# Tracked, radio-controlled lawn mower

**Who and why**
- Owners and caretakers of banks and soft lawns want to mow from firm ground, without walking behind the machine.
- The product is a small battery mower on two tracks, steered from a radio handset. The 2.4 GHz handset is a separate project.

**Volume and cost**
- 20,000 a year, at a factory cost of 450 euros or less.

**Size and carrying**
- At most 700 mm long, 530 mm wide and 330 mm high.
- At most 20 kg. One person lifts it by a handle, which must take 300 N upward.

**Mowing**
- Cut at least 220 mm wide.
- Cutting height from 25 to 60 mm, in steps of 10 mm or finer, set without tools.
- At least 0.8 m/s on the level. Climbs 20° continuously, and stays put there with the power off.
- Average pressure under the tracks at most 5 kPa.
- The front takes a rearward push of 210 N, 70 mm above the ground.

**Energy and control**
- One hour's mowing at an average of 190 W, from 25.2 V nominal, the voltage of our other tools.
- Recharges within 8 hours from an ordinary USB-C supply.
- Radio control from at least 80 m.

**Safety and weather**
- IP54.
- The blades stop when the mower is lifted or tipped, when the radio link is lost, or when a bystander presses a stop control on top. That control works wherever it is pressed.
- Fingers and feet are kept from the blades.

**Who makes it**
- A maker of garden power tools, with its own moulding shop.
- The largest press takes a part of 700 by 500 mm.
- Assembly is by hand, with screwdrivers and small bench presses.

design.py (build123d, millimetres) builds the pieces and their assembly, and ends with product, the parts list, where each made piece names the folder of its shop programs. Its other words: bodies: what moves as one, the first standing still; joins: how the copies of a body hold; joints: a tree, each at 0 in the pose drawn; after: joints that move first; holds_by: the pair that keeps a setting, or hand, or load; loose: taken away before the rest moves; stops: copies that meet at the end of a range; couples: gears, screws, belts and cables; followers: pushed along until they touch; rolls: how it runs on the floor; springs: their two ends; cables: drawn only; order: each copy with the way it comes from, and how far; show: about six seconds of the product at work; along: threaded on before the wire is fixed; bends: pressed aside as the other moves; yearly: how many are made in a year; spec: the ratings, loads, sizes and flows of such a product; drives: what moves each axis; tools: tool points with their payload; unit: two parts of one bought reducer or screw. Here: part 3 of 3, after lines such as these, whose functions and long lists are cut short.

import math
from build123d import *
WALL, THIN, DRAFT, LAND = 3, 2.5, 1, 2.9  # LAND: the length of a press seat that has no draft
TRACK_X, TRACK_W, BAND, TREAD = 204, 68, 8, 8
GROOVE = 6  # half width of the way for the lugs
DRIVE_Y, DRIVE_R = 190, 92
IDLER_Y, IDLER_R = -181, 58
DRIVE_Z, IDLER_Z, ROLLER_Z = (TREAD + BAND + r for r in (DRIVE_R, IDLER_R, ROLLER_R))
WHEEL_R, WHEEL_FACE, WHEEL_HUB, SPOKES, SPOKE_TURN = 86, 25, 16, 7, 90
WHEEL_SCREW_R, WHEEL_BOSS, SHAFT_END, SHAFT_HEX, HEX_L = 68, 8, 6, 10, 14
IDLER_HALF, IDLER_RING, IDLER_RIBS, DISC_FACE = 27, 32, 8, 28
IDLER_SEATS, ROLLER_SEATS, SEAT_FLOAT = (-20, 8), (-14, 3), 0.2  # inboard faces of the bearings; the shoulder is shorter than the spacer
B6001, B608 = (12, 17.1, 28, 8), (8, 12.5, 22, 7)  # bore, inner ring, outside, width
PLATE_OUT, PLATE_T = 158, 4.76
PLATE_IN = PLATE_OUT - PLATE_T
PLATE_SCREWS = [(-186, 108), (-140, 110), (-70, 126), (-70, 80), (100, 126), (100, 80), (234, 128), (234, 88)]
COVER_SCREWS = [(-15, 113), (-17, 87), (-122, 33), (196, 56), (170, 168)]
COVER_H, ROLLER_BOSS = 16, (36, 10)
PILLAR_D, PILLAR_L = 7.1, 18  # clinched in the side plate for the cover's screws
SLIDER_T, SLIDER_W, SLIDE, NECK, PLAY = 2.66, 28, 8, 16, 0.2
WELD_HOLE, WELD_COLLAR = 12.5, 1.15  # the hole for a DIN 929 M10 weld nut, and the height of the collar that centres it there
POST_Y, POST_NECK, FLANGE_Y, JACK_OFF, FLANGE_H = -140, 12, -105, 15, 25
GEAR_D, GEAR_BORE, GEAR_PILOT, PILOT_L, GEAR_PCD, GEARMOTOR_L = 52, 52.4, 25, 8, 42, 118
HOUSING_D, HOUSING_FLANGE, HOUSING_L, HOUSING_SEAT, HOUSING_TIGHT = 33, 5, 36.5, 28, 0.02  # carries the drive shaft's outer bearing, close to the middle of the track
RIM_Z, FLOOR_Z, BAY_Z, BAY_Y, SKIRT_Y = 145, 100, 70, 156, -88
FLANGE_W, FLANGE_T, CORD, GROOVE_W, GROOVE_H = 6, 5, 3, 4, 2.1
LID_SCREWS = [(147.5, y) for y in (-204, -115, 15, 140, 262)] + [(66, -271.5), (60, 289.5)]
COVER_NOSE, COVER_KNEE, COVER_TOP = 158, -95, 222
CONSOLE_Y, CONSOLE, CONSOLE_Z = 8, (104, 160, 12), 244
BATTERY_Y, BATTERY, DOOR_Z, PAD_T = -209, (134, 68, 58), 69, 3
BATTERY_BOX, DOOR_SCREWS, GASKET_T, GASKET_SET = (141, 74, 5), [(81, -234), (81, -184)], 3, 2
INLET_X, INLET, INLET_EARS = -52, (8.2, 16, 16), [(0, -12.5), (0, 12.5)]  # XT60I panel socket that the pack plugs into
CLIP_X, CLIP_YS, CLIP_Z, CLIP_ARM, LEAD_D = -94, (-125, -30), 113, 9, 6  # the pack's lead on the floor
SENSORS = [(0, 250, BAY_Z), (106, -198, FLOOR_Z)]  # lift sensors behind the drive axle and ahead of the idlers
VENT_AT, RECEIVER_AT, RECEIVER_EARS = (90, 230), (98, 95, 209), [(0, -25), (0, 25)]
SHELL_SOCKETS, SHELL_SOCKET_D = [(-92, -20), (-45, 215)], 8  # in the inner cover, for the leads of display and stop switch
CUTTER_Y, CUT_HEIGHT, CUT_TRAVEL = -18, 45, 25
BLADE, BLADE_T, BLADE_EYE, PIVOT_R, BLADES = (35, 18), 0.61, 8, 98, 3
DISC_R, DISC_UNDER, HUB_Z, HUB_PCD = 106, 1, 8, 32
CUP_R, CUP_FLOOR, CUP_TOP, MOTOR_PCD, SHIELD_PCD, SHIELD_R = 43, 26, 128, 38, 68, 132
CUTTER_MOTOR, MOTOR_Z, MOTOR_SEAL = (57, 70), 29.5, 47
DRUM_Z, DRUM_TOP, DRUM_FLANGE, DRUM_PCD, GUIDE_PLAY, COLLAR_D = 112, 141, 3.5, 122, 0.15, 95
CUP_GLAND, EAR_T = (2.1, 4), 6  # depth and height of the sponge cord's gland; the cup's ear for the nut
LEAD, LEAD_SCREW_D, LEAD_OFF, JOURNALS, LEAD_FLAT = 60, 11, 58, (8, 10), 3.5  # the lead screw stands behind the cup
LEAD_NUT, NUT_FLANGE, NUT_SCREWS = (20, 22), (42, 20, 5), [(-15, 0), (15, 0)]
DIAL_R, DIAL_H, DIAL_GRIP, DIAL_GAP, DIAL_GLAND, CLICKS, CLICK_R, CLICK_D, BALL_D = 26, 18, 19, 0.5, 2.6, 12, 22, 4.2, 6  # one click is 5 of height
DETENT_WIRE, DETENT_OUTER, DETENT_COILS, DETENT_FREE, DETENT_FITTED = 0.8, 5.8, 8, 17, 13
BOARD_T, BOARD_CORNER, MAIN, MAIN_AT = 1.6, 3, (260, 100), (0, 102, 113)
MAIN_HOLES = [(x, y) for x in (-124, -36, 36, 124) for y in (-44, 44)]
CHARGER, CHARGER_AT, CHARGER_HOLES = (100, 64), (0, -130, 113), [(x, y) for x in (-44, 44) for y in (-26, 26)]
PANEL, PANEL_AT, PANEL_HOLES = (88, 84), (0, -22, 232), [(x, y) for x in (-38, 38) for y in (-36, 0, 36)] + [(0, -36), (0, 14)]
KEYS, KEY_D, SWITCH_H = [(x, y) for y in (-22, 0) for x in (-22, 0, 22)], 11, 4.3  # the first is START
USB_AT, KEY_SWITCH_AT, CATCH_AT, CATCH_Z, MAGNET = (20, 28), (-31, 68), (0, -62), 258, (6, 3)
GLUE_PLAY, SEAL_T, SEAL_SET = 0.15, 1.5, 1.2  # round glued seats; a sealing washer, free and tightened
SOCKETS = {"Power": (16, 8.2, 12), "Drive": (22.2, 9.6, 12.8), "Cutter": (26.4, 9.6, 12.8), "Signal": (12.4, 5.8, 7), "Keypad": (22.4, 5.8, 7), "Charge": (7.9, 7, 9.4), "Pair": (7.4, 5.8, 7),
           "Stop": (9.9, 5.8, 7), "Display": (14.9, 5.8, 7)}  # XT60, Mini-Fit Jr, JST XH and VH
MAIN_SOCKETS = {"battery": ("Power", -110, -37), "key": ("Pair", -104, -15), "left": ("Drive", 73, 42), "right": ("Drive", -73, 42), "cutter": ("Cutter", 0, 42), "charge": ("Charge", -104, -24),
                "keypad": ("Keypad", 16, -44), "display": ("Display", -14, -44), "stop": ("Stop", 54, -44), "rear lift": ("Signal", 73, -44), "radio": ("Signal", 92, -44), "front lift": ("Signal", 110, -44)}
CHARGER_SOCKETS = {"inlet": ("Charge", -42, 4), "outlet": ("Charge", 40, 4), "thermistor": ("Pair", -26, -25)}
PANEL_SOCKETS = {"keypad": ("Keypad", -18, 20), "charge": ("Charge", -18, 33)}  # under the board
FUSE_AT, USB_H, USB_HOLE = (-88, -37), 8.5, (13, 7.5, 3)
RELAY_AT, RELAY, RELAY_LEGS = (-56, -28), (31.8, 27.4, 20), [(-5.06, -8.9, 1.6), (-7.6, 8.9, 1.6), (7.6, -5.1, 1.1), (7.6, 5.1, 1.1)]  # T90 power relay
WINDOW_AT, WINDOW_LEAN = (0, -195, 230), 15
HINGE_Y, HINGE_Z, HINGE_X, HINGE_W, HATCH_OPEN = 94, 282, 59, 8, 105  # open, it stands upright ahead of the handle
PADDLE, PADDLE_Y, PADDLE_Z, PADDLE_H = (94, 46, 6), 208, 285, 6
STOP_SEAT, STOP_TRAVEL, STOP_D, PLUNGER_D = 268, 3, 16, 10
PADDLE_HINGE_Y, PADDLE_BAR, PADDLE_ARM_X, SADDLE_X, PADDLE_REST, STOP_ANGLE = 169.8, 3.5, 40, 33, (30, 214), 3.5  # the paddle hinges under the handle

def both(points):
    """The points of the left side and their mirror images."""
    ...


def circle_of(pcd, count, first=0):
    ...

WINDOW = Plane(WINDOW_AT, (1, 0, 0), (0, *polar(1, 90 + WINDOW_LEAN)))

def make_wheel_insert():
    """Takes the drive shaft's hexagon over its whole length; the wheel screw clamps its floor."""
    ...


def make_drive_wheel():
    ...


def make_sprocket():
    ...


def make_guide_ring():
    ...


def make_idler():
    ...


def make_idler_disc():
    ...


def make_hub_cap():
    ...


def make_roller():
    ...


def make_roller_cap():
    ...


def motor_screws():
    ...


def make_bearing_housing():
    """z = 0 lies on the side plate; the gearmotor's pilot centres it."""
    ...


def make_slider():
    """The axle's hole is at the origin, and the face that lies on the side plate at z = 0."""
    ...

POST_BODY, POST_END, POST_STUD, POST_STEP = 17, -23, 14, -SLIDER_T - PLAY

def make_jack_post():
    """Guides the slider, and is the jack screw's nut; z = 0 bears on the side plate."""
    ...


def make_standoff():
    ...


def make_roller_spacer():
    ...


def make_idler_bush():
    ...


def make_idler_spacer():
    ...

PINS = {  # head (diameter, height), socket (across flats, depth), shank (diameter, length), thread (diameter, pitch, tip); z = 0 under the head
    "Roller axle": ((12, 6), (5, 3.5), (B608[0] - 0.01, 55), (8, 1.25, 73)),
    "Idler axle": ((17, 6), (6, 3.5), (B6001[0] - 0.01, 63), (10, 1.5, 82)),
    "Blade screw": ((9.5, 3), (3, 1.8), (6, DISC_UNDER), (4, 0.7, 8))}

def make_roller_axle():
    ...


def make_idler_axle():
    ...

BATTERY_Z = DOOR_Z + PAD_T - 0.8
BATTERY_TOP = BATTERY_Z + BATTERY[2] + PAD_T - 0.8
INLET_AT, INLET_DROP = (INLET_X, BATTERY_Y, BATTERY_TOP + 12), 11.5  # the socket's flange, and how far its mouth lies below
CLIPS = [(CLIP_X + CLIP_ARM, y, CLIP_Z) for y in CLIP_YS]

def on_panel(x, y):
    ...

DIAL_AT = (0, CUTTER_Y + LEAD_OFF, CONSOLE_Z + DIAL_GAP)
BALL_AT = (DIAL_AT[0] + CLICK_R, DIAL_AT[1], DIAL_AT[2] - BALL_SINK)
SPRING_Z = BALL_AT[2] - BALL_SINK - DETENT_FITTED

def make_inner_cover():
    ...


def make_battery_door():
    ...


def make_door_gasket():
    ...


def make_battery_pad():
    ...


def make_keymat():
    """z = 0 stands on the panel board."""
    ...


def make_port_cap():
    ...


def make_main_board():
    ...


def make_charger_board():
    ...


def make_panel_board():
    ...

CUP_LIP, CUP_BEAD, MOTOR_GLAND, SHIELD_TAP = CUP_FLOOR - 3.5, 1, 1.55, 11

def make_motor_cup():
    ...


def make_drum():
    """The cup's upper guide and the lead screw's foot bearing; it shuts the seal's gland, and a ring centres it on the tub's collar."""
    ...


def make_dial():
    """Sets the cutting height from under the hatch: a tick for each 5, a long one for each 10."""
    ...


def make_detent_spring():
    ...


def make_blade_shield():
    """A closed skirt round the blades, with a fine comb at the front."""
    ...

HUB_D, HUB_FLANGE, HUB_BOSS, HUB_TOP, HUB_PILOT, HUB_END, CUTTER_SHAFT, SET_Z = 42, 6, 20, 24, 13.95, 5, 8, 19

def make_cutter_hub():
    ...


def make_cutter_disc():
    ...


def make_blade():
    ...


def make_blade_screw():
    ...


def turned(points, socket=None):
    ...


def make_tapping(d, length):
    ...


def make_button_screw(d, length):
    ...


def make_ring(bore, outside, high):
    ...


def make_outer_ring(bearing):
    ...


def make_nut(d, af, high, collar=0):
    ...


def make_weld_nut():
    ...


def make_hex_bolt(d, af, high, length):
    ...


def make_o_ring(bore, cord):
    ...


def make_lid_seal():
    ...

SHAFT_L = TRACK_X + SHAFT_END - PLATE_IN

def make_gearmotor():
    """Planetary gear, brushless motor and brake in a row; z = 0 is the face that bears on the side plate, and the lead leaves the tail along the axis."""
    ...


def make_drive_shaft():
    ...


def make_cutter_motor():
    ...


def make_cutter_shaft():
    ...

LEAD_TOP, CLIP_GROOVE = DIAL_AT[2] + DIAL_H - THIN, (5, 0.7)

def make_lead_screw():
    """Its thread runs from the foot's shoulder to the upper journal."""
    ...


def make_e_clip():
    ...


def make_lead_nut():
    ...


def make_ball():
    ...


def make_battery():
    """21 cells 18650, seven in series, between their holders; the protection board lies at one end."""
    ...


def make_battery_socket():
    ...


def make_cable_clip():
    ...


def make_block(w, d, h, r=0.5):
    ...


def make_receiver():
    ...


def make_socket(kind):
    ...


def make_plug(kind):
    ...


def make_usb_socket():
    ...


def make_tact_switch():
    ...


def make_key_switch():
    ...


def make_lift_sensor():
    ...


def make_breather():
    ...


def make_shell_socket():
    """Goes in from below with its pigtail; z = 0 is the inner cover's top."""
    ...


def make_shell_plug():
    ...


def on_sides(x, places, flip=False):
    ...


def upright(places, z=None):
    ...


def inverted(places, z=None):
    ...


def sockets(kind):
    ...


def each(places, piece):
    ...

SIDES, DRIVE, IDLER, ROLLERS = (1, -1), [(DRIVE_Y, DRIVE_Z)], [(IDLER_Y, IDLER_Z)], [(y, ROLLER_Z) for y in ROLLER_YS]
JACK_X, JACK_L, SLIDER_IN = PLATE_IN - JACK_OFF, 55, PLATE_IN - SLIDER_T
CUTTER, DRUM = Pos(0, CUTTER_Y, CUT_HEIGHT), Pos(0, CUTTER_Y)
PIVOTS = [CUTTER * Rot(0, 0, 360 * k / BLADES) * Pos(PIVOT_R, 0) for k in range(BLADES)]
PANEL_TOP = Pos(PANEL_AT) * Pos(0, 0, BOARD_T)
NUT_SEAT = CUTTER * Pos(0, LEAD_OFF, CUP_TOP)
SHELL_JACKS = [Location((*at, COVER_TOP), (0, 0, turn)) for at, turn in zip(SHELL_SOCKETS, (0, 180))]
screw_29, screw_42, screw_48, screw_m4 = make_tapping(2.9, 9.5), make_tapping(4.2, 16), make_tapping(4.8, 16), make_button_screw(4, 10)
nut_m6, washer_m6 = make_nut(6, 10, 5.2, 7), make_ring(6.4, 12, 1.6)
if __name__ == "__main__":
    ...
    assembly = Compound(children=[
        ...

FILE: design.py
        *each(on_sides(PLATE_OUT, PLATE_SCREWS), screw_48),  # Plate screw
        *each(on_sides(PLATE_IN, COVER_SCREWS), make_ring(4, PILLAR_D, PILLAR_L)),  # Cover pillar
        *each(on_sides(PLATE_OUT + COVER_H, COVER_SCREWS), screw_m4),  # Cover screw
        *each(on_sides(PLATE_IN, DRIVE), make_gearmotor()),  # Gearmotor
        *each(on_sides(PLATE_IN, DRIVE), make_drive_shaft()),  # Drive shaft
        *each(on_sides(PLATE_IN - 3, DRIVE), make_o_ring(GEAR_D, 2)),  # Gearmotor seal
        *each(on_sides(PLATE_OUT, DRIVE), make_bearing_housing()),  # Bearing housing
        *each(on_sides(PLATE_OUT + HOUSING_SEAT, DRIVE), make_outer_ring(B6001)),  # Drive outer ring
        *each(on_sides(PLATE_OUT + HOUSING_SEAT, DRIVE), make_ring(*B6001[:2], B6001[3])),  # Drive inner ring
        *each(on_sides(PLATE_OUT + HOUSING_FLANGE, motor_screws()), make_button_screw(4, 16)),  # Gearmotor screw
        *each(on_sides(TRACK_X, DRIVE), make_wheel_insert()),  # Wheel insert
        *each(on_sides(TRACK_X, DRIVE), make_drive_wheel()),  # Drive wheel
        *each(on_sides(TRACK_X, DRIVE), make_sprocket()),  # Sprocket
        *each(on_sides(TRACK_X, DRIVE), make_guide_ring()),  # Guide ring
        *each([at * Pos(*xy, -GROOVE - WALL) * Rot(180, 0, 0) for at in on_sides(TRACK_X, DRIVE) for xy in circle_of(2 * WHEEL_SCREW_R, SPOKES, SPOKE_TURN)], make_tapping(4.2, 19)),  # Sprocket screw
        *each(on_sides(TRACK_X + SHAFT_END + WALL, DRIVE), washer_m6),  # Wheel washer
        *each(on_sides(TRACK_X + SHAFT_END + WALL + 1.6, DRIVE), make_button_screw(6, 16)),  # Wheel screw
        *each(on_sides(TRACK_X + WHEEL_HUB, DRIVE) + on_sides(TRACK_X + DISC_FACE, IDLER), make_hub_cap()),  # Hub cap
        *each(on_sides(TRACK_X, IDLER), make_idler()),  # Idler
        *each(on_sides(TRACK_X + DISC_FACE, IDLER), make_idler_disc()),  # Idler disc
        *each([at * Pos(0, 0, z) for at in on_sides(TRACK_X, IDLER) for z in IDLER_SEATS], make_outer_ring(B6001)),  # Idler outer ring
        *each([at * Pos(0, 0, z) for at in on_sides(TRACK_X, IDLER) for z in IDLER_SEATS], make_ring(*B6001[:2], B6001[3])),  # Idler inner ring
        *each(on_sides(TRACK_X, IDLER), make_idler_spacer()),  # Idler spacer
        *each(on_sides(TRACK_X, IDLER), make_idler_bush()),  # Idler bush
        *each(on_sides(TRACK_X + IDLER_SEATS[1] + B6001[3], IDLER), make_idler_axle()),  # Idler axle
        *each(on_sides(SLIDER_IN, IDLER, True), make_weld_nut()),  # Idler nut
        *each(on_sides(PLATE_IN, IDLER), make_slider()),  # Slider
        *each(on_sides(PLATE_IN, [(POST_Y, IDLER_Z)]), make_jack_post()),  # Jack post
        *each(on_sides(PLATE_OUT, [(POST_Y, IDLER_Z)]), nut_m6),  # Post nut
        *each([Location((s * JACK_X, FLANGE_Y, IDLER_Z), (-90, 0, 0)) for s in SIDES], make_hex_bolt(6, 10, 4, JACK_L)),  # Jack screw
        *each([Location((s * JACK_X, FLANGE_Y - SLIDER_T - 0.1, IDLER_Z), (90, 0, 0)) for s in SIDES], nut_m6),  # Jack lock nut
        *each(on_sides(TRACK_X, ROLLERS), make_roller()),  # Roller
        *each([at * Pos(0, 0, z) for at in on_sides(TRACK_X, ROLLERS) for z in ROLLER_SEATS], make_outer_ring(B608)),  # Roller outer ring
        *each([at * Pos(0, 0, z) for at in on_sides(TRACK_X, ROLLERS) for z in ROLLER_SEATS], make_ring(*B608[:2], B608[3])),  # Roller inner ring
        *each(on_sides(TRACK_X, ROLLERS), make_roller_spacer()),  # Roller spacer
        *each(on_sides(TRACK_X, ROLLERS), make_standoff()),  # Standoff
        *each(on_sides(TRACK_X + ROLLER_SEATS[1] + B608[3], ROLLERS), make_roller_axle()),  # Roller axle
        *each(on_sides(TRACK_X + ROLLER_SEATS[1] + B608[3], ROLLERS), make_roller_cap()),  # Roller cap

        *each(on_sides(PLATE_IN, ROLLERS, True), make_ring(8.4, 16, 1.6)),  # Roller washer
        *each(on_sides(PLATE_IN - 1.6, ROLLERS, True), make_nut(8, 13, 6.8, 9.2)),  # Roller nut
        # cutter and height adjuster
        DRUM * Pos(0, 0, DRUM_Z - CUP_GLAND[1] / 2) * make_o_ring(2 * CUP_R + CUP_GLAND[0] - CORD, CORD),  # Cup seal-1
        Pos(DIAL_AT[:2]) * make_lead_screw(),  # Lead screw-1
        Pos(*DIAL_AT[:2], DRUM_Z - 0.12 - CLIP_GROOVE[1]) * Rot(0, 0, -90) * make_e_clip(),  # Lead screw clip-1
        NUT_SEAT * make_lead_nut(),  # Lead nut-1
        *each([NUT_SEAT * at for at in upright(NUT_SCREWS, NUT_FLANGE[2])], make_button_screw(4, 12)),  # Lead nut screw
        Pos(*DIAL_AT[:2], CONSOLE_Z - DIAL_GLAND / 2) * make_o_ring(JOURNALS[1], 2),  # Dial seal-1
        Pos(DIAL_AT) * make_dial(),  # Dial-1
        Pos(DIAL_AT) * Pos(0, 0, DIAL_H) * screw_m4,  # Dial screw-1
        Pos(BALL_AT) * make_ball(),  # Detent ball-1
        Pos(*BALL_AT[:2], SPRING_Z) * make_detent_spring(),  # Detent spring-1
        DRUM * make_drum(),  # Drum-1
        *each([DRUM * at for at in upright(circle_of(DRUM_PCD, 4, 45), DRUM_Z + DRUM_FLANGE)], make_tapping(4.2, 13)),  # Drum screw
        CUTTER * make_motor_cup(),  # Motor cup-1
        CUTTER * Pos(0, 0, MOTOR_Z - MOTOR_GLAND / 2) * make_o_ring(MOTOR_SEAL, 2),  # Cutter motor seal-1
        CUTTER * make_cutter_motor(),  # Cutter motor-1
        CUTTER * make_cutter_shaft(),  # Cutter shaft-1
        *each([CUTTER * at for at in inverted(circle_of(MOTOR_PCD, 4, 45), CUP_FLOOR)], screw_m4),  # Cutter motor screw
        CUTTER * make_blade_shield(),  # Blade shield-1
        *each([CUTTER * at for at in inverted(circle_of(SHIELD_PCD, 4), CUP_FLOOR - WALL)], screw_m4),  # Shield screw
        CUTTER * make_cutter_hub(),  # Cutter hub-1
        CUTTER * Location((CUTTER_SHAFT / 2 + 5.5, 0, SET_Z), (0, 90, 0)) * turned([(0, -6), (1.3, -6), (2, -5.3), (2, 0), (0, 0)], (2, 0, 2)),  # Set screw-1
        CUTTER * Pos(0, 0, HUB_END - 1) * make_ring(4.3, 12, 1),  # Hub washer-1
        CUTTER * Location((0, 0, HUB_END - 1), (180, 0, 0)) * screw_m4,  # Hub screw-1
        CUTTER * make_cutter_disc(),  # Cutter disc-1
        *each([CUTTER * at for at in inverted(circle_of(HUB_PCD, 3, 60), HUB_Z - WALL)], screw_m4),  # Disc screw
        *each([at * Location((0, 0, DISC_UNDER), (180, 0, 0)) for at in PIVOTS], turned([(2, 0), (2.5, 0), (2.5, -8), (2, -8)])),  # Blade insert
        *each(PIVOTS, make_blade()),  # Blade
        *each([at * Rot(180, 0, 0) for at in PIVOTS], make_blade_screw()),  # Blade screw
        # housing and electrics
        Pos(0, 0, RIM_Z - GROOVE_H / 2) * make_lid_seal(),  # Lid seal-1
        Pos() * make_inner_cover(),  # Inner cover-1
        *each(upright(both(LID_SCREWS), RIM_Z + WALL), screw_42),  # Lid screw
        *each(SHELL_JACKS, make_shell_socket()),  # Shell socket
        *each([at * Pos(0, 0, -THIN - SEAL_SET) for at in SHELL_JACKS], make_ring(SHELL_SOCKET_D, 13, SEAL_T)),  # Shell socket seal
        *each(SHELL_JACKS, make_nut(SHELL_SOCKET_D, 11, 3)),  # Shell socket nut
        *each(SHELL_JACKS, make_shell_plug()),  # Shell plug
        Pos(*VENT_AT, COVER_TOP) * make_breather(),  # Breather-1
        Pos(0, BATTERY_Y, BATTERY_Z) * make_battery(),  # Battery-1
        Pos(INLET_AT) * make_battery_socket(),  # Battery socket-1
        *each([Pos(INLET_AT) * at for at in upright(INLET_EARS, 2)], screw_29),  # Socket screw
        *each(upright(CLIPS), make_cable_clip()),  # Cable clip
        *each(upright(CLIPS, CLIP_Z + 2), screw_29),  # Clip screw
        *each(upright([(0, BATTERY_Y, BATTERY_TOP - PAD_T), (0, BATTERY_Y, DOOR_Z)]), make_battery_pad()),  # Battery pad
        Pos(0, BATTERY_Y, DOOR_Z) * make_battery_door(),  # Battery door-1
        Pos(0, BATTERY_Y, DOOR_Z) * make_door_gasket(),  # Door gasket-1
        *each(inverted(both(DOOR_SCREWS), DOOR_Z - WALL), screw_42),  # Door screw
        Pos(MAIN_AT) * make_main_board(),  # Main board-1
        *each([Pos(MAIN_AT) * at for at in upright(MAIN_HOLES, BOARD_T)], screw_29),  # Main board screw
        Pos(MAIN_AT) * Pos(*FUSE_AT, BOARD_T) * make_block(16, 6.7, 16),  # Fuse-1
        Pos(MAIN_AT) * Pos(*RELAY_AT, BOARD_T) * Pos(-1.8, 0.5) * make_block(*RELAY),  # Relay-1
        Pos(CHARGER_AT) * make_charger_board(),  # Charger board-1
        *each([Pos(CHARGER_AT) * at for at in upright(CHARGER_HOLES, BOARD_T)], screw_29),  # Charger board screw
        Pos(PANEL_AT) * make_panel_board(),  # Panel board-1
        *each([Pos(PANEL_AT) * at for at in inverted(PANEL_HOLES, 0)], screw_29),  # Panel board screw
        *each([PANEL_TOP * Pos(at) for at in KEYS], make_tact_switch()),  # Key
        PANEL_TOP * make_keymat(),  # Keymat-1
        PANEL_TOP * Pos(USB_AT) * make_usb_socket(),  # USB-C socket-1
        Pos(*on_panel(*USB_AT), CONSOLE_Z) * make_port_cap(),  # Port cap-1
        Pos(*KEY_SWITCH_AT, CONSOLE_Z) * make_key_switch(),  # Isolating switch-1
        Pos(*KEY_SWITCH_AT, CONSOLE_Z) * make_ring(19, 26, SEAL_T),  # Isolating switch seal-1
        Pos(*KEY_SWITCH_AT, CONSOLE_Z - WALL - 3) * make_nut(19, 22, 3),  # Isolating switch nut-1
        Pos(RECEIVER_AT) * make_receiver(),  # Receiver-1
        *each([Pos(RECEIVER_AT) * at for at in inverted(RECEIVER_EARS, -2)], screw_29),  # Receiver screw
        *each(upright(SENSORS), make_lift_sensor()),  # Lift sensor
        *each([at * Pos(0, 0, -SEAL_T) for at in upright(SENSORS)], make_ring(12, 20, SEAL_T)),  # Lift sensor seal
        *each([at * Pos(0, 0, WALL) for at in upright(SENSORS)], make_nut(12, 17, 4)),  # Lift sensor nut
        *each(sockets("Power"), make_socket("Power")),  # Power socket
        *each(sockets("Power"), make_plug("Power")),  # Power plug
        *each(sockets("Drive"), make_socket("Drive")),  # Drive socket
        *each(sockets("Drive"), make_plug("Drive")),  # Drive plug
        *each(sockets("Cutter"), make_socket("Cutter")),  # Cutter socket
        *each(sockets("Cutter"), make_plug("Cutter")),  # Cutter plug
        *each(sockets("Signal"), make_socket("Signal")),  # Signal socket
        *each(sockets("Signal"), make_plug("Signal")),  # Signal plug
        *each(sockets("Keypad"), make_socket("Keypad")),  # Keypad socket
        *each(sockets("Keypad"), make_plug("Keypad")),  # Keypad plug
        *each(sockets("Charge"), make_socket("Charge")),  # Charge socket
        *each(sockets("Charge"), make_plug("Charge")),  # Charge plug
        *each(sockets("Pair"), make_socket("Pair")),  # Pair socket
        *each(sockets("Pair"), make_plug("Pair")),  # Pair plug
        *each(sockets("Stop"), make_socket("Stop")),  # Stop socket
        *each(sockets("Stop"), make_plug("Stop")),  # Stop plug
        *each(sockets("Display"), make_socket("Display")),  # Display socket
        *each(sockets("Display"), make_plug("Display")),  # Display plug
    ])

# ---- the product
OLIVE, HULL, ORANGE, RUST, BLACK = "#636b40 plastic", "#4d5a2e plastic", "#ee6f2b plastic", "#c4552b plastic", "#29292b plastic"
UP, DOWN, FORE, AFT = [0, 0, 1], [0, 0, -1], [0, -1, 0], [0, 1, 0]
GEARMOTOR = "brushless geared motor 24 V 60 W, 52 mm, 45:1, with Hall sensors, spring-applied brake and lip seal"
SPINDLE = "brushless motor 24 V 180 W 3400 rpm, 57 mm, Hall sensors, thermistor, sealed bearings"
LEAD_SET = "high-helix lead screw 11 x 60 with flanged nut"
STOP = "push switch 16 mm IP67 24 V 2 A, normally closed, spring return"


def made(name, material, finish, **more):
    return {name: {"folder": name.lower().replace(" ", "_"), "material": material, "finish": finish, **more}}


def unit(name, what, grams, finish="black plastic", material="PA6", **more):
    return {name: {"bought": what, "grams": grams, "finish": finish, "material": material, **more}}


def thread(d, pitch, start, end, male=False):
    return {"male": male, "d": d, "pitch": pitch, "from": list(start), "to": list(end)}


def copies(name, count, group=0):
    """The names of so many copies, from the first of that group on."""
    return [f"{name}-{group * count + k + 1}" for k in range(count)]


def put(names, way=None, travel=40, **more):
    return {"put": [names] if isinstance(names, str) else names, **({"from": way, "travel": travel} if way else {}), **more}


def built(name, steps, way, travel, **more):
    return [{"group": name, "steps": steps}, put("@" + name, way, travel, **more)]


def wheel_steps(kind, k, out, back):
    """A wheel with its spacer between two bearings."""
    inner, outer = zip(copies(f"{kind} outer ring", 2, k), copies(f"{kind} inner ring", 2, k))
    return [put(f"{kind}-{k + 1}"), put(list(inner), back), put(f"{kind} spacer-{k + 1}", out, 50), put(list(outer), out)]


def frame_steps(k):
    n, out, back = k + 1, [SIDES[k], 0, 0], [-SIDES[k], 0, 0]
    return [*built(f"track frame {n}", [
        put(f"Side plate-{n}"), put(copies("Cover pillar", len(COVER_SCREWS), k), back), put([f"Gearmotor-{n}", f"Drive shaft-{n}"], back, 70),
        *built(f"drive bearing {n}", [put(f"Bearing housing-{n}"), put([f"Drive outer ring-{n}", f"Drive inner ring-{n}"], out)], out, 60), put(copies("Gearmotor screw", 4, k), out, 70), put(f"Gearmotor seal-{n}", back, 130),
        *built(f"slider {n}", [put(f"Slider-{n}"), put(f"Idler nut-{n}", back)], back, 40), put(f"Jack post-{n}", back), put(f"Post nut-{n}", out), put(f"Jack lock nut-{n}", back), put(f"Jack screw-{n}", AFT, 65), put(f"Idler bush-{n}", out)], out, 140),
        put(copies("Plate screw", len(PLATE_SCREWS), k), out), put(("Side cover-1", "Right side cover-1")[k], out, 70), put(copies("Cover screw", len(COVER_SCREWS), k), out)]


def gear_steps(k):
    n, out, back = k + 1, [SIDES[k], 0, 0], [-SIDES[k], 0, 0]
    steps = [put(copies("Standoff", 3, k), out)]
    for r in range(3 * k, 3 * k + 3):
        steps += built(f"roller {r + 1}", wheel_steps("Roller", r, out, back), out, 40)
    return [*steps, put(copies("Roller axle", 3, k), out, 90), put(copies("Roller washer", 3, k), back, 20), put(copies("Roller nut", 3, k), back, 20), put(copies("Roller cap", 3, k), out),
            *built(f"idler {n}", wheel_steps("Idler", k, out, back), out, 50), put(f"Idler axle-{n}", out, 100), put(f"Idler disc-{n}", out),
            *built(f"drive wheel {n}", [put(f"Wheel insert-{n}"), put(f"Drive wheel-{n}", out), put(f"Sprocket-{n}", back), put(f"Guide ring-{n}", back), put(copies("Sprocket screw", SPOKES, k), back)], out, 50),
            put(f"Wheel washer-{n}", out), put(f"Wheel screw-{n}", out), put([f"Hub cap-{n}", f"Hub cap-{n + 2}"], out),
            {"group": f"track {n}", "steps": [put(f"Carcass-{n}"), put(f"Track-{n}", in_place="poured")]},  # cured round it in the mould
            put(f"@track {n}", in_place="wound")]  # the track goes on slack, after its drive wheel


def connectors(part, table, skip=()):
    """The copies of the sockets or plugs of one board; those of the boards before it are skipped."""
    kinds = [kind for kind, _, _ in [*skip, *table.values()]]
    return [f"{kind} {part}-{kinds[:k + 1].count(kind)}" for k, kind in enumerate(kinds)][len(skip):]


MAIN_JACKS, MAIN_PLUGS = (connectors(part, MAIN_SOCKETS) for part in ("socket", "plug"))
CHARGER_JACKS, CHARGER_PLUGS = (connectors(part, CHARGER_SOCKETS, list(MAIN_SOCKETS.values())) for part in ("socket", "plug"))
PANEL_JACKS, PANEL_PLUGS = (connectors(part, PANEL_SOCKETS, [*MAIN_SOCKETS.values(), *CHARGER_SOCKETS.values()]) for part in ("socket", "plug"))


def on_main(name, at=MAIN_AT, table=MAIN_SOCKETS):
    kind, x, y = table[name]
    return ["frame", [at[0] + x, at[1] + y, at[2] + BOARD_T + SOCKETS[kind][2] + 4], DOWN]


def on_charger(name):
    return on_main(name, CHARGER_AT, CHARGER_SOCKETS)


def leaving(end):
    """The same plug as a cable's start."""
    return [*end[:2], UP]


def under_panel(name):
    kind, x, y = PANEL_SOCKETS[name]
    return ["frame", [*on_panel(x, y), PANEL_AT[2] - SOCKETS[kind][2] - 4], DOWN]


def via(x, y, z, way):
    return ["frame", [x, y, z], way]


def cable(d, finish, *through):
    return {"d": d, "finish": finish, "through": list(through)}


def hinge(name, on, at, axis, **more):
    return {"name": name, "type": "hinge", "on": on, "moves": name, "at": list(at), "axis": axis, **more}


HANDS, ACROSS, TURN = ("left", "right"), [1, 0, 0], 360 * CUT_TRAVEL / LEAD
MOTOR_TOP, BRAKE_X = CUT_HEIGHT + MOTOR_Z + CUTTER_MOTOR[1], PLATE_IN - GEARMOTOR_L
DISPLAY_JACK, STOP_JACK = SHELL_SOCKETS
product = {
    "name": "Tracked radio-controlled lawn mower",
    "yearly": 20000,
    "pieces": {
        **made("Tub", "PP-GF30", HULL), **made("Inner cover", "PP-GF30", "#64605e plastic"), **made("Shell", "ASA", OLIVE), **made("Nose panel", "ASA", "#b65f3e plastic"),
        **made("Bezel", "ASA", BLACK), **made("Pane", "PC", "clear"), **made("Badge", "ASA", "#46502a plastic"), **made("Handle frame", "PA6-GF30", ORANGE), **made("Grip", "ASA", "#5a2a1c plastic"),
        **made("Hatch", "ASA", OLIVE), **made("Stop paddle", "ASA", "#3c3b3c plastic"), **made("Bumper", "PC-ABS", BLACK),
        **made("Track", "rubber NR", "#6a4038 rubber"), **made("Side plate", "aluminium 6061-T6", "black anodised aluminium"), **made("Side cover", "ASA", HULL), **made("Right side cover", "ASA", HULL),
        **made("Drive wheel", "PA6-GF30", RUST), **made("Sprocket", "PA6-GF30", "#3a211d plastic"), **made("Guide ring", "PA6-GF30", "#3a211d plastic"), **made("Hub cap", "TPE", "#ff6a2a plastic"),
        **made("Idler", "PA6-GF30", RUST), **made("Idler disc", "TPE", "#403e3e plastic"), **made("Roller", "PA6-GF30", "#1e1e1f plastic"), **made("Roller cap", "TPE", "#58585a plastic"),
        **made("Standoff", "aluminium 6061-T6", "black anodised aluminium"), **made("Roller spacer", "aluminium 6061-T6", "aluminium"), **made("Idler spacer", "aluminium 6061-T6", "aluminium"), **made("Idler bush", "stainless steel 303", "stainless steel"),
        **{k: v for name, ((_, _), _, (_, long), (d, pitch, tip)) in PINS.items() for k, v in made(name, "stainless steel 304", "stainless steel", threads=[thread(d, pitch, (0, 0, -long), (0, 0, -tip), True)]).items()},
        **made("Slider", "structural steel S355", "zinc steel"),
        **made("Jack post", "free-cutting steel 11SMnPb30", "zinc steel", threads=[thread(6, 1, (0, 0, 2), (0, 0, POST_STUD), True), thread(6, 1, (0, -POST_BODY / 2, -JACK_OFF), (0, POST_BODY / 2, -JACK_OFF))]),
        **made("Bearing housing", "aluminium A380", "aluminium"), **made("Wheel insert", "cold-heading steel C10C", "zinc steel"),
        **made("Drum", "PP-GF30", BLACK), **made("Dial", "PA6-GF30", ORANGE), **made("Detent spring", "stainless steel 304", "stainless steel"),
        **made("Motor cup", "aluminium A380", "aluminium"), **made("Blade shield", "PP-GF30", BLACK), **made("Cutter hub", "aluminium 6061-T6", "aluminium"), **made("Cutter disc", "PA6-GF30", "#404042 plastic"),
        **made("Blade", "stainless steel 420", "stainless steel"), **made("Battery door", "PP-GF30", HULL), **made("Door gasket", "foam", "black foam"), **made("Battery pad", "foam", "dark grey foam"),  # the foam is closed-cell EPDM sponge
        **made("Main board", "FR4", "green"), **made("Charger board", "FR4", "green"), **made("Panel board", "FR4", "green"), **made("Keymat", "silicone", "#77787a rubber"), **made("Port cap", "silicone", "black rubber"),
        **unit("Gearmotor", GEARMOTOR, 1040, "steel", "steel", threads=[thread(4, 0.7, (*xy, 0), (*xy, -10)) for xy in circle_of(GEAR_PCD, 4, 45)]),
        **unit("Drive shaft", GEARMOTOR, 60, "steel", "steel", threads=[thread(6, 1, (0, 0, SHAFT_L), (0, 0, SHAFT_L - 15))]),
        **unit("Cutter motor", SPINDLE, 770, "aluminium", "aluminium", threads=[thread(4, 0.7, (*xy, MOTOR_Z), (*xy, MOTOR_Z + 9)) for xy in circle_of(MOTOR_PCD, 4, 45)]),
        **unit("Cutter shaft", SPINDLE, 25, "steel", "steel", threads=[thread(4, 0.7, (0, 0, HUB_END + 0.5), (0, 0, HUB_END + 11))]),
        **unit("Battery", "lithium-ion battery pack 7S3P 18650, 25.2 V 9 Ah 30 A, with protection board, thermistor, XT60I plug and pull strap", 1150, "#2f6fb0 plastic"),
        **unit("Lead screw", LEAD_SET, 80, "stainless steel", "stainless steel", threads=[thread(4, 0.7, (0, 0, LEAD_TOP), (0, 0, LEAD_TOP - 11))]), **unit("Lead nut", LEAD_SET, 10, "white plastic", "acetal (POM)"),
        **unit("Shell socket", "panel socket M8 4-way IP67 3 A, with pigtail", 6, "stainless steel", "brass", threads=[thread(SHELL_SOCKET_D, 0.5, (0, 0, -THIN), (0, 0, 3), True)]),
        **unit("Shell socket nut", "panel nut M8x0.5", 1, "stainless steel", "brass", threads=[thread(SHELL_SOCKET_D, 0.5, (0, 0, 0), (0, 0, 3))]),
        **unit("Shell plug", "angled snap-in plug M8 4-way IP67 3 A", 5), **unit("Shell socket seal", "EPDM sealing washer 8 x 13 x 1.5", 0.2, "black rubber", "rubber EPDM"),
        **unit("Stop switch", STOP, 14, "stainless steel", threads=[thread(STOP_D, 1, (0, 0, 0), (0, 0, -12), True)]), **unit("Stop plunger", STOP, 3),
        **unit("Stop switch nut", "panel nut M16x1", 2, "stainless steel", "brass", threads=[thread(STOP_D, 1, (0, 0, 0), (0, 0, 3))]),
        **unit("Isolating switch", "key switch 19 mm IP65 32 V 2 A, with removable key", 45, threads=[thread(19, 1, (0, 0, 0), (0, 0, -12), True)]),
        **unit("Isolating switch nut", "panel nut M19x1", 3, "stainless steel", "brass", threads=[thread(19, 1, (0, 0, 0), (0, 0, 3))]),
        **unit("Lift sensor", "time-of-flight ground sensor M12 IP67 5 V, with a taught window, open collector", 18, threads=[thread(12, 1, (0, 0, 0), (0, 0, 26), True)]),
        **unit("Lift sensor nut", "panel nut M12x1", 3, "stainless steel", "brass", threads=[thread(12, 1, (0, 0, 0), (0, 0, 4))]),
        **unit("Display", "LCD module 1.5 inch 3.3 V, I2C, potted", 8, "#e6e6e0 plastic", "PC"), **unit("Receiver", "radio receiver 2.4 GHz 5 V, S.BUS, with aerial", 14, material="ABS"),
        **unit("Fuse", "mini blade fuse 30 A in its holder", 3, "green plastic"), **unit("Relay", "power relay T90, coil 24 V, contact 30 V 30 A", 27, material="PBT-GF30"),
        **unit("Key", "tact switch 6 x 6", 0.3), **unit("USB-C socket", "USB-C receptacle, vertical, 20 V 5 A", 1, "stainless steel", "stainless steel"),
        **{k: v for kind, size, grams in (("Idler", 6001, (14, 7)), ("Drive", 6001, (14, 7)), ("Roller", 608, (8, 4))) for ring, g in zip(("outer", "inner"), grams)
           for k, v in unit(f"{kind} {ring} ring", f"ball bearing {size}-2RS", g, "steel", "steel").items()},
        **unit("Carcass", "endless woven polyester belt 60 x 1.2 x 1245", 100, "white fabric", "fabric"), **unit("Battery socket", "panel socket XT60I 60 A, with a third contact for the thermistor", 7, "yellow plastic"), **unit("Cable clip", "nylon P-clip 6", 0.6),
        **unit("Idler nut", "hexagon weld nut DIN 929 M10", 11, "zinc steel", "steel", threads=[thread(10, 1.5, (0, 0, -WELD_COLLAR), (0, 0, 8))]),
        **unit("Hinge pin", "knurled pin 3 x 14", 0.8, "stainless steel", "stainless steel"),
        **unit("Lift sensor seal", "EPDM sealing washer 12 x 20 x 1.5", 0.4, "black rubber", "rubber EPDM"), **unit("Isolating switch seal", "EPDM sealing washer 19 x 26 x 1.5", 0.5, "black rubber", "rubber EPDM"),
        **unit("Lid seal", "closed-cell EPDM sponge cord 3, spliced", 5, "black foam", "foam"), **unit("Cup seal", "closed-cell EPDM sponge cord 3, spliced to a ring of 85", 1, "black foam", "foam"),
        **unit("Breather", "push-in membrane vent 14", 2, "black rubber", "rubber EPDM"), **unit("Hub washer", "ISO7093 M4 large washer", 0.8, "stainless steel", "stainless steel"),
        **{k: v for kind, name, finish in (("Power", "XT60 60 A", "yellow"), ("Drive", "Mini-Fit Jr 10-way 9 A", "white"), ("Cutter", "Mini-Fit Jr 12-way 9 A", "white"), ("Signal", "JST XH 4-way 3 A", "white"),
                                           ("Keypad", "JST XH 8-way 3 A", "white"), ("Charge", "JST VH 2-way 10 A", "white"), ("Pair", "JST XH 2-way 3 A", "white"),
                                           ("Stop", "JST XH 3-way 3 A", "white"), ("Display", "JST XH 5-way 3 A", "white"))
           for part in ("socket", "plug") for k, v in unit(f"{kind} {part}", f"{part} {name}", 0.4 if kind in ("Pair", "Stop") else 3, finish + " plastic").items()},
        **{name: {"bought": what} for what, names in {
            "TAPPING 2.9x9.5": ["Grip screw", "Main board screw", "Charger board screw", "Panel board screw", "Receiver screw", "Catch screw", "Socket screw", "Clip screw"], "TAPPING 3.5x13": ["Panel screw"], "TAPPING 4.2x13": ["Drum screw"],
            "TAPPING 4.2x16": ["Frame screw", "Nose screw", "Lid screw", "Door screw"], "TAPPING 4.2x19": ["Sprocket screw"], "STANDOFF M4x18": ["Cover pillar"],
            "TAPPING 4.8x19": ["Mount screw"], "TAPPING 4.8x16": ["Plate screw"], "ISO7380 M4x10 with locking patch": ["Cover screw", "Cutter motor screw", "Hub screw", "Disc screw", "Shield screw", "Dial screw"],
            "ISO7380 M4x12 with locking patch": ["Lead nut screw"], "ISO7380 M4x16 with locking patch": ["Gearmotor screw"], "DIN6799 5": ["Lead screw clip"], "BALL 6": ["Detent ball"],
            "ISO7380 M6x16 with locking patch": ["Wheel screw"], "ISO4026 M4x6 with locking patch": ["Set screw"], "ISO4017 M6x55 with locking patch": ["Jack screw"],
            "ISO4017 M5x16 with locking patch": ["Bumper screw"], "ISO4032 M5": ["Bumper nut"], "ISO7089 M6": ["Wheel washer"], "ISO7089 M8": ["Roller washer"],
            "ISO7040 M6": ["Post nut", "Jack lock nut"], "ISO7040 M8": ["Roller nut"], "INSERT M4x8": ["Blade insert"], "MAGNET 6x3": ["Magnet"],
            "ORING 47x2": ["Cutter motor seal"], "ORING 52x2": ["Gearmotor seal"], "ORING 10x2": ["Dial seal"]}.items() for name in names}},
    "bodies": {
        "frame": ["Tub-1"],
        **{f"{hand} drive": [f"{name}-{k + 1}" for name in ("Drive shaft", "Drive inner ring", "Wheel insert", "Drive wheel", "Sprocket", "Guide ring", "Wheel washer", "Wheel screw", "Hub cap")] + copies("Sprocket screw", SPOKES, k) for k, hand in enumerate(HANDS)},
        **{f"{hand} tension": [f"{name}-{k + 1}" for name in ("Slider", "Idler bush", "Idler axle", "Idler nut", "Idler spacer")] + copies("Idler inner ring", 2, k) for k, hand in enumerate(HANDS)},
        **{f"{hand} jack": [f"Jack screw-{k + 1}", f"Jack lock nut-{k + 1}"] for k, hand in enumerate(HANDS)},  # the lock nut is the screw's collar: with the head it carries the slider both ways
        **{f"{hand} idler": [f"Idler-{k + 1}", f"Idler disc-{k + 1}", f"Hub cap-{k + 3}", *copies("Idler outer ring", 2, k)] for k, hand in enumerate(HANDS)},
        **{f"roller {k + 1}": [f"Roller-{k + 1}", *copies("Roller outer ring", 2, k)] for k in range(6)},
        "height": ["Motor cup-1", "Cutter motor seal-1", "Cutter motor-1", "Blade shield-1", *copies("Cutter motor screw", 4), *copies("Shield screw", 4), "Lead nut-1", *copies("Lead nut screw", 2)],
        "dial": ["Lead screw-1", "Lead screw clip-1", "Dial-1", "Dial screw-1"],
        "detent": ["Detent ball-1"],
        "cutter": ["Cutter shaft-1", "Cutter hub-1", "Set screw-1", "Hub washer-1", "Hub screw-1", "Cutter disc-1", *copies("Disc screw", 3), *copies("Blade insert", BLADES), *copies("Blade screw", BLADES)],  # the blade screws go in with thread locker
        **{f"blade {k + 1}": [f"Blade-{k + 1}"] for k in range(BLADES)},
        "hatch": ["Hatch-1", "Magnet-1", *copies("Hinge pin", 2)],
        "port cap": ["Port cap-1"],
        "stop": ["Stop paddle-1"],
        "plunger": ["Stop plunger-1"]},
    "joins": [
        ["Bezel-1", "Nose panel-1", "glue"], ["Pane-1", "Bezel-1", "glue"], ["Display-1", "Pane-1", "glue"], ["Badge-1", "Shell-1", "glue"], ["Magnet-1", "Hatch-1", "glue"],
        ["Breather-1", "Inner cover-1", "snap"], *([name, "Hatch-1", "press"] for name in copies("Hinge pin", 2)),
        *([f"Hub cap-{k}", f"Drive wheel-{k}", "press"] for k in (1, 2)), *([f"Hub cap-{k + 2}", f"Idler disc-{k}", "press"] for k in (1, 2)), *([f"Idler disc-{k}", f"Idler-{k}", "press"] for k in (1, 2)),
        *([ring, f"{kind}-{k + 1}", "press"] for kind, count in (("Idler", 2), ("Roller", 6)) for k in range(count) for ring in copies(f"{kind} outer ring", 2, k)),
        *([f"Roller cap-{k}", f"Roller axle-{k}", "press"] for k in range(1, 7)),
        *([name, "Cutter disc-1", "press"] for name in copies("Blade insert", BLADES)),  # knurled, and melted in
        ["Cup seal-1", "Tub-1", "press"],  # squeezed in its gland under the drum
        *([name, f"Side plate-{k + 1}", "press"] for k in range(2) for name in copies("Cover pillar", len(COVER_SCREWS), k)),  # clinched
        *([f"Track-{k}", f"Carcass-{k}", "overmould"] for k in (1, 2)), *([f"Drive wheel-{k}", f"Wheel insert-{k}", "overmould"] for k in (1, 2)),
        *([f"Idler nut-{k}", f"Slider-{k}", "weld"] for k in (1, 2)), ["Lead screw clip-1", "Lead screw-1", "snap"],
        *([f"Drive outer ring-{k}", f"Bearing housing-{k}", "press"] for k in (1, 2)),
        *([f"Drive inner ring-{k}", f"Drive shaft-{k}", "glue"] for k in (1, 2)),  # slid on with medium-strength retaining compound (Loctite 641) on degreased steel; it cures with the housing's screws tight
        *([name, "Charger board-1", "solder"] for name in CHARGER_JACKS),
        *([name, "Main board-1", "solder"] for name in [*MAIN_JACKS, "Fuse-1", "Relay-1"]), *([name, "Panel board-1", "solder"] for name in [*PANEL_JACKS, "USB-C socket-1", *copies("Key", len(KEYS))]),
        *([plug, jack, "press"] for plug, jack in zip(MAIN_PLUGS + CHARGER_PLUGS + PANEL_PLUGS + copies("Shell plug", 2), MAIN_JACKS + CHARGER_JACKS + PANEL_JACKS + copies("Shell socket", 2)))],  # held by their latches and contact springs
    "joints": [
        *(hinge(f"{hand} drive", "frame", (s * TRACK_X, DRIVE_Y, DRIVE_Z), ACROSS) for s, hand in zip(SIDES, HANDS)),
        *({"name": f"{hand} tension", "type": "slide", "on": "frame", "moves": f"{hand} tension", "at": [s * PLATE_IN, IDLER_Y, IDLER_Z], "axis": FORE, "range": [-SLIDE, SLIDE]} for s, hand in zip(SIDES, HANDS)),  # set with the idler's axle eased by a hexagon key; tightened, it clamps the side plate
        *(hinge(f"{hand} jack", f"{hand} tension", (s * JACK_X, FLANGE_Y, IDLER_Z), FORE, range=[-360 * SLIDE, 360 * SLIDE], holds_by=[f"Jack screw-{k + 1}", f"Jack post-{k + 1}"]) for k, (s, hand) in enumerate(zip(SIDES, HANDS))),
        *(hinge(f"{hand} idler", f"{hand} tension", (s * TRACK_X, IDLER_Y, IDLER_Z), ACROSS) for s, hand in zip(SIDES, HANDS)),
        *(hinge(f"roller {k + 1}", "frame", (SIDES[k // 3] * TRACK_X, *ROLLERS[k % 3]), ACROSS) for k in range(6)),
        hinge("dial", "frame", DIAL_AT, DOWN, range=[-TURN, TURN], holds_by=["Detent ball-1", "Dial-1"]),
        {"name": "detent", "type": "slide", "on": "frame", "moves": "detent", "at": list(BALL_AT), "axis": DOWN, "range": [0, 1]},
        {"name": "height", "type": "slide", "on": "frame", "moves": "height", "at": [0, CUTTER_Y, DRUM_Z], "axis": UP, "range": [-CUT_TRAVEL, CUT_TRAVEL]},
        hinge("cutter", "height", (0, CUTTER_Y, CUT_HEIGHT + MOTOR_Z), UP),
        *(hinge(f"blade {k + 1}", "cutter", at.position, UP, holds_by="load") for k, at in enumerate(PIVOTS)),
        hinge("hatch", "frame", (0, HINGE_Y, HINGE_Z), [-1, 0, 0], range=[0, HATCH_OPEN], holds_by="hand"),  # shut, the magnet holds it
        {"name": "port cap", "type": "slide", "on": "frame", "moves": "port cap", "at": [*on_panel(*USB_AT), CONSOLE_Z], "axis": UP, "range": [0, 20], "loose": True, "after": {"hatch": 100}},
        hinge("stop", "frame", (0, PADDLE_HINGE_Y, PADDLE_Z), [-1, 0, 0], range=[0, STOP_ANGLE], holds_by="hand"),  # the switch's spring lifts it back
        {"name": "plunger", "type": "slide", "on": "frame", "moves": "plunger", "at": [0, PADDLE_Y, STOP_SEAT], "axis": DOWN, "range": [0, STOP_TRAVEL], "holds_by": ["Stop switch-1", "Stop plunger-1"]}],
    "followers": [{"joint": "detent", "between": ["Detent ball-1", "Dial-1"], "toward": -1}, {"joint": "plunger", "between": ["Stop plunger-1", "Stop paddle-1"], "toward": -1}],
    "springs": [{"copy": "Detent spring-1", "from": ["frame", [*BALL_AT[:2], SPRING_Z]], "to": ["detent", [*BALL_AT[:2], SPRING_Z + DETENT_FITTED]]}],
    "stops": [
        *({"joint": f"{hand} tension", "at": end, "between": [f"Slider-{k + 1}", f"Jack post-{k + 1}"]} for k, hand in enumerate(HANDS) for end in (-SLIDE, SLIDE)),
        {"joint": "height", "at": CUT_TRAVEL, "between": ["Blade shield-1", "Tub-1"]}, {"joint": "height", "at": -CUT_TRAVEL, "between": ["Lead nut-1", "Drum-1"]},
        {"joint": "hatch", "at": 0, "between": ["Magnet-1", "Catch screw-1"]}, {"joint": "hatch", "at": HATCH_OPEN, "between": ["Hatch-1", "Shell-1"]},
        {"joint": "stop", "at": 0, "between": ["Stop paddle-1", "Handle frame-1"]}, {"joint": "stop", "at": STOP_ANGLE, "between": ["Stop paddle-1", "Shell-1"]}],
    "couples": [
        {"follows": "height", "drive": "dial", "ratio": LEAD / 360, "between": ["Lead nut-1", "Lead screw-1"], "unit": True},
        *({"follows": f"{hand} idler", "drive": f"{hand} drive", "between": [f"Idler-{k + 1}", f"Sprocket-{k + 1}"], "belt": f"Track-{k + 1}"} for k, hand in enumerate(HANDS)),
        *({"follows": f"roller {k + 1}", "drive": f"{HANDS[k // 3]} drive", "between": [f"Roller-{k + 1}", f"Sprocket-{k // 3 + 1}"], "belt": f"Track-{k // 3 + 1}"} for k in range(6)),
        *({"follows": f"{hand} tension", "drive": f"{hand} jack", "ratio": 1 / 360, "between": [f"Jack post-{k + 1}", f"Jack screw-{k + 1}"]} for k, hand in enumerate(HANDS))],
    "bends": [[f"Carcass-{k}", f"Idler-{k}"] for k in (1, 2)],  # the idler takes the track's front bight along as it takes up stretch and wear
    "rolls": {"along": FORE, "wheels": [[f"{hand} drive", f"Sprocket-{k + 1}"] for k, hand in enumerate(HANDS)], "driven_by": "left drive"},  # both sprockets drive, and roll on their tracks; it steers by their difference
    "drives": [
        *({"joint": f"{hand} drive", "by": [f"Gearmotor-{k + 1}", f"Drive shaft-{k + 1}"], "rated": 5, "peak": 10, "speed": 540, "brake": True} for k, hand in enumerate(HANDS)),
        {"joint": "cutter", "by": ["Cutter motor-1", "Cutter shaft-1"], "rated": 0.5, "peak": 1, "speed": 20400}],
    "tools": [{"on": "Cutter disc-1", "at": [0, CUTTER_Y, CUT_HEIGHT], "payload_kg": 0}],

    # Rails: pack 25.2 V (29.2 V full), through the 30 A fuse and the relay to the three bridges; through a 1 A fuse and the key switch to the relay's coil, the bridges' precharge resistor
    # and the step-down converter; 5 V 1 A from that for Hall sensors, receiver and lift sensors; 3.3 V 0.3 A for controller, tilt sensor, display and keypad.
    # Charging: USB-C 20 V from the panel board to the charger board, whose BQ25756 draws 2.8 A at most, gives 1.7 A up to 29.2 V, precharges a flat pack, ends the charge and reads the pack's
    # thermistor; it reaches the pack through a 3 A fuse on the main board. Both two-core leads are wired pin for pin, with pin 1 minus.
    # Track motors: a DRV8308 and six MOSFETs each, limited to 6.3 A, brake coil 0.3 A on a low-side switch; one 10-core cable each carries phases, Hall sensors and brake.
    # Cutter motor: a DRV8308 and six MOSFETs, limited to 17 A on doubled pins, braked by shorting its phases; its cable, with Hall sensors and thermistor, loops over the cup.
    # Stop: the switch lies in a self-holding circuit, which only the START key sets and the controller can only drop. Dropped, the relay cuts all three bridges, the track brakes close and the
    # cutter is braked. Either lift sensor also brakes the cutter, when the ground is 15 further off than level or its lens is covered. The receiver reaches the controller through an inverter.
    # Leads from the inner cover and the shell have loops, so that these lift by 100 with all plugged in; the shell's two end in sealed plugs on the inner cover.
    "cables": [
        cable(LEAD_D, "red rubber", via(*INLET_AT[:2], INLET_AT[2] - INLET_DROP + INLET[2], UP), via(-66, -192, 170, [-0.6, 0.8, 0]), via(-90, -162, 140, [-0.2, 0.5, -0.85]),
              *(via(CLIP_X, y, CLIP_Z + LEAD_D / 2 + 1, AFT) for y in CLIP_YS), via(-104, 41, 154, [-0.25, 1, 0]), on_main("battery")),
        cable(2, "grey rubber", via(INLET_X, BATTERY_Y + 5.5, INLET_AT[2] - INLET_DROP + INLET[2], UP), via(-42, -184, 160, [0.45, 0.9, 0]), on_charger("thermistor")),
        cable(4, "red rubber", via(*KEY_SWITCH_AT, CONSOLE_Z - 30, DOWN), via(-31, 90, 192, [0, 1, -0.1]), via(-64, 124, 182, [-1, 0, -0.1]), via(-102, 106, 164, [-0.3, -1, -0.5]), on_main("key")),
        *(cable(7, "black rubber", via(s * BRAKE_X, DRIVE_Y, DRIVE_Z, [-s, 0, 0]), via(s * 11, DRIVE_Y, DRIVE_Z + 26, UP), via(s * 40, 172, 166, [s * 0.8, -0.6, 0]), on_main(hand)) for s, hand in zip(SIDES, HANDS)),
        cable(7, "black rubber", ["height", [0, CUTTER_Y, MOTOR_TOP], UP], via(24, 2, 210, [0.7, 0.7, 0]), via(44, 56, 204, [0, 1, -0.15]), via(16, 118, 180, [-0.5, 0.8, -0.4]), on_main("cutter")),
        cable(5, "grey rubber", under_panel("keypad"), via(-35, -2, 204, [-1, 0, 0]), via(-70, 28, 192, [0, 1, -0.25]), via(-36, 72, 172, [1, 0.3, -0.3]), via(2, 72, 156, [1, -0.5, -0.5]), on_main("keypad")),
        cable(4, "red rubber", under_panel("charge"), via(-33, 13, 202, [-1, 0.1, -0.25]), via(-70, -12, 184, [0, -1, -0.2]), via(-66, -84, 174, [0.3, -1, -0.3]), on_charger("inlet")),
        cable(4, "red rubber", leaving(on_charger("outlet")), via(20, -116, 148, [-1, 0.3, 0]), via(-80, -80, 150, [-0.7, 0.7, 0]), via(-122, 10, 152, AFT), via(-114, 62, 164, [0.4, 1, 0]), on_main("charge")),
        cable(3, "grey rubber", via(*WINDOW_AT[:2], 226, DOWN), via(0, -195, 213, DOWN), via(10, -195, 203, ACROSS), via(28, -172, 205, [0, 1, 0.2]), via(0, -146, 211, [-1, 0, 0]), via(-70, -134, 216, [-1, 0.4, 0.15]),
              via(-98, -92, 231, [0, 1, 0.2]), via(DISPLAY_JACK[0], DISPLAY_JACK[1] - 20, COVER_TOP + 14, AFT)),
        cable(3, "grey rubber", via(*DISPLAY_JACK, COVER_TOP - 15, DOWN), via(-104, -20, 190, [-1, 0, -0.3]), via(-118, 10, 178, [0.2, 1, -0.2]), via(-40, 56, 152, [1, 0.1, -0.2]), on_main("display")),
        cable(3, "yellow rubber", via(0, PADDLE_Y, STOP_SEAT - 24, DOWN), via(10, PADDLE_Y, 234, ACROSS), via(50, 232, 234, AFT), via(0, 256, 234, [-1, 0, 0]), via(-30, 254, 235, [-1, -0.2, 0]), via(STOP_JACK[0], STOP_JACK[1] + 20, COVER_TOP + 14, FORE)),
        cable(3, "yellow rubber", via(*STOP_JACK, COVER_TOP - 15, DOWN), via(-40, 232, 192, [0.4, 1, -0.1]), via(20, 255, 190, [1, 0, -0.1]), via(70, 215, 186, [0, -1, -0.1]), via(50, 90, 156, [0.1, -1, -0.2]), on_main("stop")),
        cable(3, "grey rubber", via(*SENSORS[0][:2], BAY_Z + 30, UP), via(20, 230, 146, [0.7, -0.7, 0.2]), via(92, 160, 150, [0, -1, 0]), via(78, 80, 145, [-0.2, -1, 0]), on_main("rear lift")),
        cable(3, "grey rubber", via(*SENSORS[1][:2], FLOOR_Z + 30, UP), via(106, -182, 146, AFT), via(110, 40, 143, AFT), on_main("front lift")),
        cable(3, "grey rubber", via(*RECEIVER_AT[:2], RECEIVER_AT[2] - 2, DOWN), via(98, 112, 189, [0, 1, -0.2]), via(111, 155, 176, [1, 0, -0.2]), via(124, 130, 168, [0, -1, -0.2]), via(100, 80, 148, [-0.4, -1, -0.3]), on_main("radio"))],
    "order": [
        put("Tub-1"), *(step for k in (1, 2) for step in built(f"lift sensor {k}", [put(f"Lift sensor-{k}"), put(f"Lift sensor seal-{k}", UP)], DOWN, 40)), put(copies("Lift sensor nut", 2), UP),
        put(["Battery socket-1", *copies("Cable clip", len(CLIPS))], UP), put([*copies("Socket screw", 2), *copies("Clip screw", len(CLIPS))], UP),
        *frame_steps(0), *frame_steps(1), put("Bumper-1", DOWN, 100),
        *(step for k, s in enumerate(SIDES) for step in (put(copies("Bumper screw", 2, k), path=[[-18 * s, 0, 0], [0, 20, 0], [0, 0, -100]]), put(copies("Bumper nut", 2, k), [s, 0, 0], 20))), *gear_steps(0), *gear_steps(1),
        *built("main board", [put("Main board-1"), put([*MAIN_JACKS, "Fuse-1", "Relay-1"], UP)], UP, 60), put(copies("Main board screw", len(MAIN_HOLES)), UP),
        *built("charger board", [put("Charger board-1"), put(CHARGER_JACKS, UP)], UP, 60), put(copies("Charger board screw", len(CHARGER_HOLES)), UP), put("Cup seal-1", UP),
        *built("cutter unit", [
            put("Drum-1"), *built("cutter motor", [put("Motor cup-1"), put("Cutter motor seal-1", UP, 110), put(["Cutter motor-1", "Cutter shaft-1"], UP, 130), put(copies("Cutter motor screw", 4), DOWN)], UP, 110),
            put(["Lead screw-1", "Lead nut-1"], UP, 80), put(copies("Lead nut screw", 2), UP), put("Lead screw clip-1", AFT, 20)], UP, 110),
        put(copies("Drum screw", 4), UP), put(MAIN_PLUGS + CHARGER_PLUGS, UP), put("Lid seal-1", UP),
        *built("inner cover", [
            put("Inner cover-1"), put("Keymat-1", DOWN), *built("panel board", [put("Panel board-1"), put(["USB-C socket-1", *copies("Key", len(KEYS))], UP), put(PANEL_JACKS, DOWN)], DOWN, 40),
            put(copies("Panel board screw", len(PANEL_HOLES)), DOWN), put(PANEL_PLUGS, DOWN),
            *built("isolating switch", [put("Isolating switch-1"), put("Isolating switch seal-1", DOWN)], UP, 40), put("Isolating switch nut-1", DOWN), put("Receiver-1", DOWN), put(copies("Receiver screw", 2), DOWN),
            *(step for k in (1, 2) for step in built(f"shell socket {k}", [put(f"Shell socket-{k}"), put(f"Shell socket seal-{k}", UP)], DOWN, 30)), put(copies("Shell socket nut", 2), UP),
            put(["Catch screw-1", "Port cap-1", "Breather-1"], UP)], UP, 130),
        put(copies("Lid screw", 2 * len(LID_SCREWS)), UP), put(["Dial seal-1", "Detent spring-1"], UP), put("Detent ball-1", UP), put("Dial-1", UP), put("Dial screw-1", UP),
        put(copies("Shell plug", 2), UP),  # with the shell held above
        *built("shell", [
            put("Shell-1"), put("Badge-1", FORE),
            *built("nose panel", [put("Nose panel-1"), *built("window", [put("Bezel-1"), put("Pane-1", list(-WINDOW.z_dir)), put("Display-1", list(-WINDOW.z_dir))], list(WINDOW.z_dir), 20)], UP, 40),
            put(copies("Panel screw", 4), DOWN), put(["Stop switch-1", "Stop plunger-1"], UP), put("Stop switch nut-1", DOWN)], UP, 180),
        put(copies("Mount screw", 4), UP), put(copies("Nose screw", 2), DOWN, 135),
        *built("hatch", [put("Hatch-1"), put("Magnet-1", DOWN), put("Hinge pin-1", ACROSS), put("Hinge pin-2", [-1, 0, 0])], UP, 40),
        put("Stop paddle-1", UP), *built("handle", [put("Handle frame-1"), put("Grip-1", DOWN), put(copies("Grip screw", 2), DOWN)], UP, 60), put(copies("Frame screw", 6), UP),
        put("Battery pad-1", DOWN, 110), put("Battery-1", DOWN, 110), *built("battery door", [put("Battery door-1"), put("Door gasket-1", UP), put("Battery pad-2", UP)], DOWN, 50), put(copies("Door screw", 4), DOWN),
        put("Cutter hub-1", DOWN), put("Hub washer-1", DOWN), put("Hub screw-1", DOWN), put("Set screw-1", ACROSS, 20), put("Blade shield-1", DOWN), put(copies("Shield screw", 4), DOWN),
        *built("cutter disc", [put("Cutter disc-1"), put(copies("Blade insert", BLADES), DOWN), put(copies("Blade", BLADES), DOWN), put(copies("Blade screw", BLADES), DOWN)], DOWN, 30), put(copies("Disc screw", 3), DOWN)],
    "show": [
        {"move": {"hatch": HATCH_OPEN}, "seconds": 0.7}, {"move": {"dial": -90}, "seconds": 0.9}, {"move": {"hatch": 0}, "seconds": 0.6},
        {"move": {"left drive": 360, "right drive": 360, "cutter": -3600}, "seconds": 3.5, "steady": True}, {"move": {"stop": STOP_ANGLE}, "seconds": 0.5}],
    "spec": {
        "size": [476, 634, 293], "grams": 15000,
        "volts": 25.2, "watts": 190, "ip": 54, "run_hours": 1,
        "loads": [{"on": "Handle frame-1", "newtons": 300, "way": UP, "at": [0, 158, 286]}, {"on": "Bumper-1", "newtons": 210, "way": AFT, "at": [0, -326, 70]}]}}
